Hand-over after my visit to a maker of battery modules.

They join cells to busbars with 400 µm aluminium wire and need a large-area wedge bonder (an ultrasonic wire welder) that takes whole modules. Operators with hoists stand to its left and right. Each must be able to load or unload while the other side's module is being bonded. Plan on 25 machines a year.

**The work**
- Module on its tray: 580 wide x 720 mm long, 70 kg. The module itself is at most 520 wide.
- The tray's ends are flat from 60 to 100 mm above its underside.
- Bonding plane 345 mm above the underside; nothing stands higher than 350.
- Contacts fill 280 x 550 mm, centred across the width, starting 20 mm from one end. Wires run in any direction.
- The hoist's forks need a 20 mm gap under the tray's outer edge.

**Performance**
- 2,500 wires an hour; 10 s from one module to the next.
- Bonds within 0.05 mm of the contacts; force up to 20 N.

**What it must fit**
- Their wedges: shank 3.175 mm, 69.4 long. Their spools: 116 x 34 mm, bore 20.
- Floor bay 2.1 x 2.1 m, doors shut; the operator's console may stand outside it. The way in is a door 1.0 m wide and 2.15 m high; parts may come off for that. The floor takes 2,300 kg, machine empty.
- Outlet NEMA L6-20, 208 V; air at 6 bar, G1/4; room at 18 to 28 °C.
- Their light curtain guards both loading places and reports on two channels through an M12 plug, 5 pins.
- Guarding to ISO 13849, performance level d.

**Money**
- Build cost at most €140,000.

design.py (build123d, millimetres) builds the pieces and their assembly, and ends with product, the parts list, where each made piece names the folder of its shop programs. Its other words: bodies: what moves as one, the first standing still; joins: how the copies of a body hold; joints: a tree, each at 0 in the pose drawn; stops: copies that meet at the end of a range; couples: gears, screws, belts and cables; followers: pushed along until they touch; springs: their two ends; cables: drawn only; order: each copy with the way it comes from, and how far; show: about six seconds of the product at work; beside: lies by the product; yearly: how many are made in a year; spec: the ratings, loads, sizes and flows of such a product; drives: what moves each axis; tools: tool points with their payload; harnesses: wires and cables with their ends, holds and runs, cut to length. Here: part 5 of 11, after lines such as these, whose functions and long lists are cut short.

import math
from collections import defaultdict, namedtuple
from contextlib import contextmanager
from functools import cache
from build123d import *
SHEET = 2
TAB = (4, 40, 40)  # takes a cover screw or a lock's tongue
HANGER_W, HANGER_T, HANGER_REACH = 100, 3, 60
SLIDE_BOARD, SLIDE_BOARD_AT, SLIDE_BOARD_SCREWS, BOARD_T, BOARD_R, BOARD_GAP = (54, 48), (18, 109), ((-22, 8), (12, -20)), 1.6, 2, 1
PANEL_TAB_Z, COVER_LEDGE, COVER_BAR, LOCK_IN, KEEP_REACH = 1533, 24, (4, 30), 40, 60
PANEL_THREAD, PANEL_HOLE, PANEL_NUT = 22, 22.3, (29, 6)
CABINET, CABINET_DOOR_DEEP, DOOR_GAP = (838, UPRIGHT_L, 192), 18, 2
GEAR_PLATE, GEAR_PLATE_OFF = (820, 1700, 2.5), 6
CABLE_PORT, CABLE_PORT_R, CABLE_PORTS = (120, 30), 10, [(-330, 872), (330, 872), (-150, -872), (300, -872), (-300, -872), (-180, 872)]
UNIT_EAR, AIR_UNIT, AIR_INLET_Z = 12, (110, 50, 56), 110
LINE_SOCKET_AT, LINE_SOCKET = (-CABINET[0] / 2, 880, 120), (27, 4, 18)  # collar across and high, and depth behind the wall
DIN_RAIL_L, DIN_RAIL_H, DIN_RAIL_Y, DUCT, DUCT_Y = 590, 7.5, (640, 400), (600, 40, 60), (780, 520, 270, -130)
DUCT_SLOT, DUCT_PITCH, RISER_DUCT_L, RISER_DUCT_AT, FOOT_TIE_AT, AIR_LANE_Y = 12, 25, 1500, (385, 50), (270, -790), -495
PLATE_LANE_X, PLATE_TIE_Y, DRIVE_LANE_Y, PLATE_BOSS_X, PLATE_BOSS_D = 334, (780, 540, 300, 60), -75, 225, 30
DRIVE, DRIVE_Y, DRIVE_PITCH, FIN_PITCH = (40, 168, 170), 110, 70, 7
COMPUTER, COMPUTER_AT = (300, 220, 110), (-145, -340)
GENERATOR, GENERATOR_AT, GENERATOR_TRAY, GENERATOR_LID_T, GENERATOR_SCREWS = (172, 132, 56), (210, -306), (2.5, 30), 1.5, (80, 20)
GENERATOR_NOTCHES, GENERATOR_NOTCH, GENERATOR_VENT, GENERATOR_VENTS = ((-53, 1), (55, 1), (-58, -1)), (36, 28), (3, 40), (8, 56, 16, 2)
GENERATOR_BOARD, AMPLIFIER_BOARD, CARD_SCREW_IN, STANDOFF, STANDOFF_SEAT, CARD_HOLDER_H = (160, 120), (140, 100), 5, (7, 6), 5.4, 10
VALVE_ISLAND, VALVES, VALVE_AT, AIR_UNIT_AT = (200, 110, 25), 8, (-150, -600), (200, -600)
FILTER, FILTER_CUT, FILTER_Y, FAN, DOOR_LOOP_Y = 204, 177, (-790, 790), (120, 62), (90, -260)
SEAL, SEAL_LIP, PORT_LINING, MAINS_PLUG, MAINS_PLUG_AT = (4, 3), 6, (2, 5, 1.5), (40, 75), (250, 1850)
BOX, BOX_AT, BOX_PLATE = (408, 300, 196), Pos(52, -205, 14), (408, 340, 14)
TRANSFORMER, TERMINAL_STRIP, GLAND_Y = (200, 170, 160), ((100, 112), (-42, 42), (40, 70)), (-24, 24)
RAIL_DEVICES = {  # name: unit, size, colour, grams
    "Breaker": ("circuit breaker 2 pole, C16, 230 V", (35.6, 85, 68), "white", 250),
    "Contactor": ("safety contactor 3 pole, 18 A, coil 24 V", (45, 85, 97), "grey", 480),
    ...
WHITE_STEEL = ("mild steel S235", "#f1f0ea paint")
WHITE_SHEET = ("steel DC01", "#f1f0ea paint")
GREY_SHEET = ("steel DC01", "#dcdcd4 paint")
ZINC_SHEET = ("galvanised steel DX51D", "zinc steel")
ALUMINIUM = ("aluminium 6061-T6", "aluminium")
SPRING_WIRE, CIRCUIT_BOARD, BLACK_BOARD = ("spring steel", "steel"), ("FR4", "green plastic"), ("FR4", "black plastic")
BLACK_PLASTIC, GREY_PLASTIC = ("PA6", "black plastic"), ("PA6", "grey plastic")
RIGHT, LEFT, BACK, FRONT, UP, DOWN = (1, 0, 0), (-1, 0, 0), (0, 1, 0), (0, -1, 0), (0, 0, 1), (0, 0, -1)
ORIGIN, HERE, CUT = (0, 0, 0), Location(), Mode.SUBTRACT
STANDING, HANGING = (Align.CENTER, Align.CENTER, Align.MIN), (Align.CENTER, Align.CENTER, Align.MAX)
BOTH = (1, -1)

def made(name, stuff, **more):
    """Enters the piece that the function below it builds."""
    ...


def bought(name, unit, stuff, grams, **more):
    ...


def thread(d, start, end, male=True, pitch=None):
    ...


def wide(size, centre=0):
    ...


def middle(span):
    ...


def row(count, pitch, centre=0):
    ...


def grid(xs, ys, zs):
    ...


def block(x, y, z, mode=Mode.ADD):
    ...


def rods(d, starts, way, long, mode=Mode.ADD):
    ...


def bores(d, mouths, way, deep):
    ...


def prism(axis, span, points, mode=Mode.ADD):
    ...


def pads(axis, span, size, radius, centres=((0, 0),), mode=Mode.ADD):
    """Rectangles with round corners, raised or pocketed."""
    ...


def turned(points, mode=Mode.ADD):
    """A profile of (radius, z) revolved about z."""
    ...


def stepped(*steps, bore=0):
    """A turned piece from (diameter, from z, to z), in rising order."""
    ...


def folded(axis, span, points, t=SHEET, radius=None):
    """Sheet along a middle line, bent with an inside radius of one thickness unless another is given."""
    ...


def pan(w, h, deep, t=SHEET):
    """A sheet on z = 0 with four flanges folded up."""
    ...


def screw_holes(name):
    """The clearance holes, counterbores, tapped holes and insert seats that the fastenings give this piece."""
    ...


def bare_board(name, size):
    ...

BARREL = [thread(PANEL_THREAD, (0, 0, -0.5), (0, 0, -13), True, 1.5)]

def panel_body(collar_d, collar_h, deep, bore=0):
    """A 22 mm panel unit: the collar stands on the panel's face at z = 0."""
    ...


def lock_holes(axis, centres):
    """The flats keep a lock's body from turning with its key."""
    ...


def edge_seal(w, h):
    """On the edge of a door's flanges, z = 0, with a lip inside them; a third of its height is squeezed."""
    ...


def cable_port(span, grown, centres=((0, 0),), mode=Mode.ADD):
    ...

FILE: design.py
@made("Cabinet", WHITE_SHEET)
def make_cabinet():
    with BuildPart() as cabinet:
        pan(*CABINET)
        bores(PANEL_HOLE, [(CABINET[0] / 2, AIR_UNIT_AT[1], AIR_INLET_Z)], LEFT, SHEET)
        bores(PANEL_HOLE, [LINE_SOCKET_AT], RIGHT, SHEET)
        cable_port((0, SHEET), PORT_LINING[0], CABLE_PORTS, CUT)
        screw_holes("Cabinet")
    return cabinet.part


@made("Angle keep", GREY_SHEET)
def make_angle_keep():
    """Welded inside a wall, x = 0, level with its edge."""
    with BuildPart() as keep:
        folded("y", wide(TAB[1]), [(HANGER_T / 2, -24), (HANGER_T / 2, HANGER_T / 2 - TAB[0]), (LOCK_IN + 6, HANGER_T / 2 - TAB[0])], HANGER_T)
    return keep.part


@made("Door keep", ZINC_SHEET)
def make_door_keep():
    """Screwed in after the gear plate."""
    with BuildPart() as keep:
        add(make_angle_keep())
        screw_holes("Door keep")
    return keep.part


@bought("Port grommet", "self-adhesive edge grommet for a cable opening 120 x 30", ("rubber EPDM", "black rubber"), 4)
def make_port_grommet():
    wall, rim, lip = PORT_LINING
    with BuildPart() as grommet:
        cable_port((0, SHEET), wall)
        cable_port((SHEET, SHEET + lip), rim)
        cable_port((0, SHEET + lip), 0, mode=CUT)
    return grommet.part


@bought("Door seal", "self-adhesive foam edge seal 4 x 3, 5.4 m", ("foam", "black rubber"), 40)
def make_door_seal():
    return edge_seal(*CABINET[:2])


@made("Cabinet door", WHITE_SHEET)
def make_cabinet_door():
    with BuildPart() as door:
        pan(*CABINET[:2], CABINET_DOOR_DEEP)
        pads("z", (0, SHEET), (FILTER_CUT, FILTER_CUT), 2, [(0, y) for y in FILTER_Y], CUT)
        lock_holes("z", [(CABINET[0] / 2 - LOCK_IN, 0)])
        screw_holes("Cabinet door")
    return door.part


@made("Gear plate", ZINC_SHEET)
def make_gear_plate():
    with BuildPart() as plate:
        pads("z", (0, GEAR_PLATE[2]), GEAR_PLATE[:2], 5)
        screw_holes("Gear plate")
    return plate.part


@made("Plate boss", WHITE_STEEL)
def make_plate_boss():
    with BuildPart() as boss:
        stepped((PLATE_BOSS_D, 0, GEAR_PLATE_OFF))
        screw_holes("Plate boss")
    return boss.part


@bought("DIN rail", f"top hat rail 35 x 7.5, EN 60715, {DIN_RAIL_L} long", ZINC_SHEET, 210)
def make_din_rail():
    half = [(13.5, 0), (13.5, 6.5), (17.5, 6.5), (17.5, DIN_RAIL_H), (12.5, DIN_RAIL_H), (12.5, 1)]
    with BuildPart() as rail:
        prism("x", wide(DIN_RAIL_L), half + [(-y, z) for y, z in half[::-1]])
        screw_holes("DIN rail")
    return rail.part


def rail_foot(w):
    half = [(17.6, 0), (17.6, -1.05), (17, -1.05), (17.6, -4)]  # EN 60715
    prism("x", wide(w), half + [(-y, z) for y, z in half[::-1]], CUT)


@cache
def make_rail_device(name):
    """Stands on the rail's top, z = 0, and hooks under its edges."""
    w, h, deep = RAIL_DEVICES[name][1]
    with BuildPart() as device:
        block(wide(w), wide(h), (-4, 0.9 * deep))
        block(wide(w), wide(0.55 * h), (0, deep))
        rail_foot(w)
        bores(4, grid(row(max(int(w // 18), 1), 18), wide(0.8 * h), 0.9 * deep), DOWN, 6)  # terminal screws
    return device.part


def slotted_duct(name, long, windows=()):
    """windows: where the fingers are broken out for a bundle from another duct."""
    _, broad, high = DUCT
    with BuildPart() as duct:
        Box(long, broad, high, align=STANDING)
        block(wide(long), wide(broad - 4), (2, high), CUT)
        with Locations(*grid(row(long // DUCT_PITCH, DUCT_PITCH), 0, 6)):
            Box(DUCT_SLOT, broad, high, align=STANDING, mode=CUT)
        for x in windows:
            block(wide(2 * DUCT_PITCH + DUCT_SLOT, DUCT_PITCH * (x // DUCT_PITCH + 0.5)), wide(broad), (6, high), CUT)
        screw_holes(name)
    return duct.part


@bought("Wiring duct", f"slotted wiring duct 40 x 60, {DUCT[0]} long", ("PVC", "grey plastic"), 280)
def make_wiring_duct():
    return slotted_duct("Wiring duct", DUCT[0])


@bought("Riser duct", f"slotted wiring duct 40 x 60, {RISER_DUCT_L} long", ("PVC", "grey plastic"), 700)
def make_riser_duct():
    return slotted_duct("Riser duct", RISER_DUCT_L, [y - RISER_DUCT_AT[1] for y in (*DUCT_Y, AIR_LANE_Y, VALVE_AT[1])])


def plate_unit(name, size):
    """A case with a fixing ear above and below."""
    w, h, deep = size
    with BuildPart() as unit:
        pads("z", (0, deep), (w, h), 2)
        pads("z", (0, SHEET), (w, h + 2 * UNIT_EAR), 3)
        screw_holes(name)
    return unit.part


@bought("Servo drive", "servo drive 230 V, 400 W, safe torque off, fieldbus", ("ABS", "dark grey plastic"), 1000)
def make_servo_drive():
    w, h, deep = DRIVE
    with BuildPart() as unit:
        add(plate_unit("Servo drive", DRIVE))
        with Locations(*grid(w / 2, 0, row(12, FIN_PITCH, deep / 3))):
            Box(FIN_PITCH, h, FIN_PITCH - 2, mode=CUT)  # cooling fins
        pads("z", (deep - 1, deep), (w - 12, 14), 1, [(0, h / 3)], CUT)  # display
    return unit.part


@bought("Computer", "industrial computer with frame grabber, 24 V 90 W", ("aluminium", "black anodised"), 4500)
def make_computer():
    w, h, deep = COMPUTER
    with BuildPart() as unit:
        add(plate_unit("Computer", COMPUTER))
        with Locations(*grid(row(w // FIN_PITCH - 2, FIN_PITCH), 0, deep)):
            Box(FIN_PITCH - 2, h, FIN_PITCH, mode=CUT)  # cooling fins
    return unit.part


def card_screws(size):
    return [(x, y) for x in wide(size[0] - 2 * CARD_SCREW_IN) for y in wide(size[1] - 2 * CARD_SCREW_IN)]


@made("Generator tray", ZINC_SHEET)
def make_generator_tray():
    (w, h, _), (t, high) = GENERATOR, GENERATOR_TRAY
    wall = w / 2 - GENERATOR_LID_T - t / 2
    with BuildPart() as tray:
        folded("y", wide(h - 4 * GENERATOR_LID_T), [(-wall, high), (-wall, t / 2), (wall, t / 2), (wall, high)], t)
        pads("z", (0, t), (GENERATOR_SCREWS[0] / 2 + 2 * UNIT_EAR, h + 2 * UNIT_EAR + 4), 3)  # ears
        bores(STANDOFF_SEAT, [(x, y, 0) for x, y in card_screws(GENERATOR_BOARD)], UP, t)
        screw_holes("Generator tray")
    return tray.part


@made("Generator lid", ZINC_SHEET)
def make_generator_lid():
    """Its face lies on z = 0; it is turned over about x."""
    (w, h, deep), (broad, high) = GENERATOR, GENERATOR_NOTCH
    with BuildPart() as lid:
        pan(w, h, deep - GENERATOR_TRAY[0] - 0.5, GENERATOR_LID_T)
        for x, edge in GENERATOR_NOTCHES:  # for the plugs
            block(wide(broad, x), wide(4 * GENERATOR_LID_T, -edge * h / 2), (deep - high, deep), CUT)
        with BuildSketch():
            with GridLocations(*GENERATOR_VENTS):
                SlotOverall(*GENERATOR_VENT[::-1], rotation=90)
        extrude(amount=GENERATOR_LID_T, mode=CUT)
        screw_holes("Generator lid")
    return lid.part


@bought("Standoff", "self-clinching standoff M3 x 6", ("steel", "zinc steel"), 2)
def make_standoff():
    with BuildPart() as standoff:
        stepped((STANDOFF_SEAT + 0.05, -GENERATOR_TRAY[0], 0), (STANDOFF[0], 0, STANDOFF[1]))
        screw_holes("Standoff")
    return standoff.part


@made("Generator board", CIRCUIT_BOARD)
def make_generator_board():
    """The ultrasonic generator: 100 W at 60 kHz, locked to the transducer's resonance, and 150 V for the wire clamp."""
    return bare_board("Generator board", GENERATOR_BOARD)


@bought("Card holder", "rail carrier for a circuit board 140 x 100", ("PA6", "dark grey plastic"), 90)
def make_card_holder():
    w, h = AMPLIFIER_BOARD
    with BuildPart() as holder:
        pads("z", (-4, CARD_HOLDER_H), AMPLIFIER_BOARD, BOARD_R)
        for size in ((w - 4, h - 4 * CARD_SCREW_IN), (w - 4 * CARD_SCREW_IN, h - 4)):
            pads("z", (3, CARD_HOLDER_H), size, BOARD_R, mode=CUT)
        rail_foot(w)
        screw_holes("Card holder")
    return holder.part


@made("Amplifier board", CIRCUIT_BOARD)
def make_amplifier_board():
    """Drives force coil, flash light and both steppers, and reads the head's sensors."""
    return bare_board("Amplifier board", AMPLIFIER_BOARD)


@bought("Valve island", "valve island, 8 solenoid valves 2 x 3/2, with sensor inputs, 24 V 8 W", ("aluminium", "grey paint"), 1300)
def make_valve_island():
    w, h, deep = VALVE_ISLAND
    with BuildPart() as island:
        add(plate_unit("Valve island", VALVE_ISLAND))
        with Locations(*grid(row(VALVES, 22), 0, deep)):
            Box(20, h - 10, 40, align=STANDING)
    return island.part


@bought("Air unit", "filter regulator G1/4 with gauge and dump valve, 6 bar, 24 V", ("zinc", "grey paint"), 700)
def make_air_unit():
    w, h, deep = AIR_UNIT
    with BuildPart() as unit:
        add(plate_unit("Air unit", AIR_UNIT))
        rods(38, [(0, -h / 2, deep / 2)], FRONT, 90)  # bowl
        rods(32, [(0, h / 2, deep / 2)], BACK, 45)  # knob
        rods(40, [(0, 0, deep)], UP, 20)  # gauge
    return unit.part


@bought("Line socket", "panel socket M12, 5 pins, bush M22", ("brass", "nickel"), 30, threads=BARREL)
def make_line_socket():
    """For the two channels of the fence or light curtain that guards the line round both tables"""
    with BuildPart() as socket:
        panel_body(*LINE_SOCKET, bore=12)  # M12 x 1, IEC 61076-2-101
    return socket.part


@bought("Air inlet", "bulkhead connector G1/4 to push-in 8, bush M22", ("brass", "nickel"), 60, threads=[*BARREL, thread(13.16, (0, 0, 8), (0, 0, -3), False, 1.337)])
def make_air_inlet():
    with BuildPart() as inlet:
        stepped((PANEL_THREAD, -13, 0))
        with BuildSketch():
            RegularPolygon(13.5, 6, major_radius=False)
        extrude(amount=8)
        bores(13.16, [(0, 0, 8)], DOWN, 11)  # G1/4
        bores(6, [ORIGIN], DOWN, 13)
    return inlet.part


@bought("Filter fan", "snap-in filter fan 204 x 204, 24 V 12 W, 100 m3/h", ("ABS", "#dcdcd4 plastic"), 800)
def make_filter_fan():
    with BuildPart() as fan:
        pads("z", (0, 6), (FILTER, FILTER), 6)
        pads("z", (-24, 0), (FILTER_CUT - 0.5, FILTER_CUT - 0.5), 3)
        pads("z", (-FAN[1], -24), (FAN[0], FAN[0]), 6)
        with Locations(*grid(0, row(12, 14), 6)):
            Box(FILTER_CUT - 10, 8, 8, mode=CUT)  # louvres
        with Locations((0, 0, -FAN[1])):
            Cylinder(FAN[0] / 2 - 3, FAN[1] - 24, align=STANDING, mode=CUT)
            Cylinder(FAN[0] / 5, FAN[1] - 24, align=STANDING)  # hub
        with Locations((0, 0, 18 - FAN[1])), PolarLocations(0.3 * FAN[0], 7):
            Box(0.3 * FAN[0], 26, 1.5, rotation=(40, 0, 0))  # blades
        for s in BOTH:  # spring arms, with barbs behind the sheet
            edge = FILTER_CUT / 2
            block(wide(34), (s * (edge - 4), s * edge), (-20, -SHEET + 1), CUT)
            prism("x", wide(30), [(s * (edge - 1.75), -SHEET), (s * (edge + 0.5), -SHEET), (s * (edge - 0.25), -SHEET - 5), (s * (edge - 0.25), -20), (s * (edge - 1.75), -20)])
    return fan.part


# ---------------------------------------------------------------- Transformer box

GLANDS = grid(BOX[0] / 2, GLAND_Y, SHEET + middle(TERMINAL_STRIP[2]))


@made("Box plate", ALUMINIUM)
def make_box_plate():
    with BuildPart() as plate:
        Box(*BOX_PLATE, align=HANGING)
        bores(6, grid(row(5, 80), -BOX_PLATE[1] / 2, -BOX_PLATE[2] / 2), BACK, 15)
        screw_holes("Box plate")
    return plate.part


@made("Box", GREY_SHEET)
def make_box():
    with BuildPart() as box:
        pan(*BOX)
        bores(PANEL_HOLE, GLANDS, LEFT, SHEET)
        screw_holes("Box")
    return box.part


@made("Box lid", GREY_SHEET)
def make_box_lid():
    with BuildPart() as lid:
        pan(*BOX[:2], CABINET_DOOR_DEEP)
        lock_holes("z", [(0, BOX[1] / 2 - LOCK_IN)])
        screw_holes("Box lid")
    return lid.part


@bought("Lid seal", "self-adhesive foam edge seal 4 x 3, 1.4 m", ("foam", "black rubber"), 10)
def make_lid_seal():
    return edge_seal(*BOX[:2])


@bought("Mains plug", "locking mains plug NEMA L6-20P, 208 to 240 V, 20 A", BLACK_PLASTIC, 140)
def make_mains_plug():
    """The cord enters at z = 0."""
    d, long = MAINS_PLUG
    with BuildPart() as plug:
        turned([(0, 0), (d / 4, 0), (d / 2, long / 3), (d / 2, long), (0, long)])
        with Locations((0, 0, long)), PolarLocations(12, 3):
            Box(1.6, 8, 20, align=STANDING)  # blades
    return plug.part


@bought("Transformer", "isolating transformer 208 to 230 V, 3 kVA", ("steel", "dark grey paint"), 27000)
def make_transformer():
    w, deep, high = TRANSFORMER
    with BuildPart() as transformer:
        Box(w, deep, HANGER_T, align=STANDING)
        Box(w, deep / 2, high, align=STANDING)
        pads("z", (0.2 * high, 0.8 * high), (0.65 * w, deep), 25)  # windings
        block(*TERMINAL_STRIP)
        screw_holes("Transformer")
    return transformer.part


# ---------------------------------------------------------------- Fitting: what goes where, in which order, and what fastens it

PLACES = defaultdict(list)  # name: the places of its copies
COPIES = {}  # copy: (name, place, body, the steps in which it is put)
JOINS, ORDER, JOINTS, STOPS, DRIVES, COUPLES, FOLLOWERS, SPRINGS = ([] for _ in range(8))
UNITS = {}  # copy: its middle and its height on the gear plate
STUDS = {}  # piece: its earth stud
TIES = {}  # name: (copy, point on its face, way out of that face, way of the bundle), in the product's frame
DIAGONAL = 3  # every third of four corners: the two that lie across
BENCH = {"datum": HERE, "body": "frame", "steps": ORDER}


@contextmanager
def bench(**now):
    before = dict(BENCH)
    BENCH.update(now)
    yield
    BENCH.update(before)


def spot(point, datum=None):
    """A point of the bench's datum, in the product's frame."""
    return [round(v, 4) + 0 for v in ((datum or BENCH["datum"]) * Pos(*point)).position]


def aim(way, datum=None):
    return spot(way, Rot(*(datum or BENCH["datum"]).orientation))


def way_in(way, travel, then):
    if way is None:
        return {"in_place": "threaded"}
    first = {"from": aim(way), "travel": travel}
    return {"path": [aim(Vector(way) * travel), aim(then)]} if then else first


@contextmanager
def aside(group, way, travel, then=None):
    """What is built aside, and put as one."""
    steps = []
    with bench(steps=steps):
        yield
    BENCH["steps"] += [{"group": group, "steps": steps}, {"put": ["@" + group], **way_in(way, travel, then)}]


def fit(name, *places, way=UP, travel=60, then=None, body=None, same_step=False):
    """Puts copies of a piece; same_step is for the parts of one bought unit."""
    copies = []
    for place in places or [HERE]:
        PLACES[name].append(BENCH["datum"] * (place if isinstance(place, Location) else Pos(*place)))
        copies.append(f"{name}-{len(PLACES[name])}")
        COPIES[copies[-1]] = (name, PLACES[name][-1], body or BENCH["body"], BENCH["steps"])
    if same_step:
        BENCH["steps"][-1]["put"] += copies
    else:
        BENCH["steps"].append({"put": list(copies), **way_in(way, travel, then)})
    return copies if len(copies) > 1 else copies[0]


def several(copies):
    return copies if isinstance(copies, list) else [copies]


def join(kind, these, those):
    JOINS.extend([a, b, kind] for a in several(these) for b in several(those))
    return these
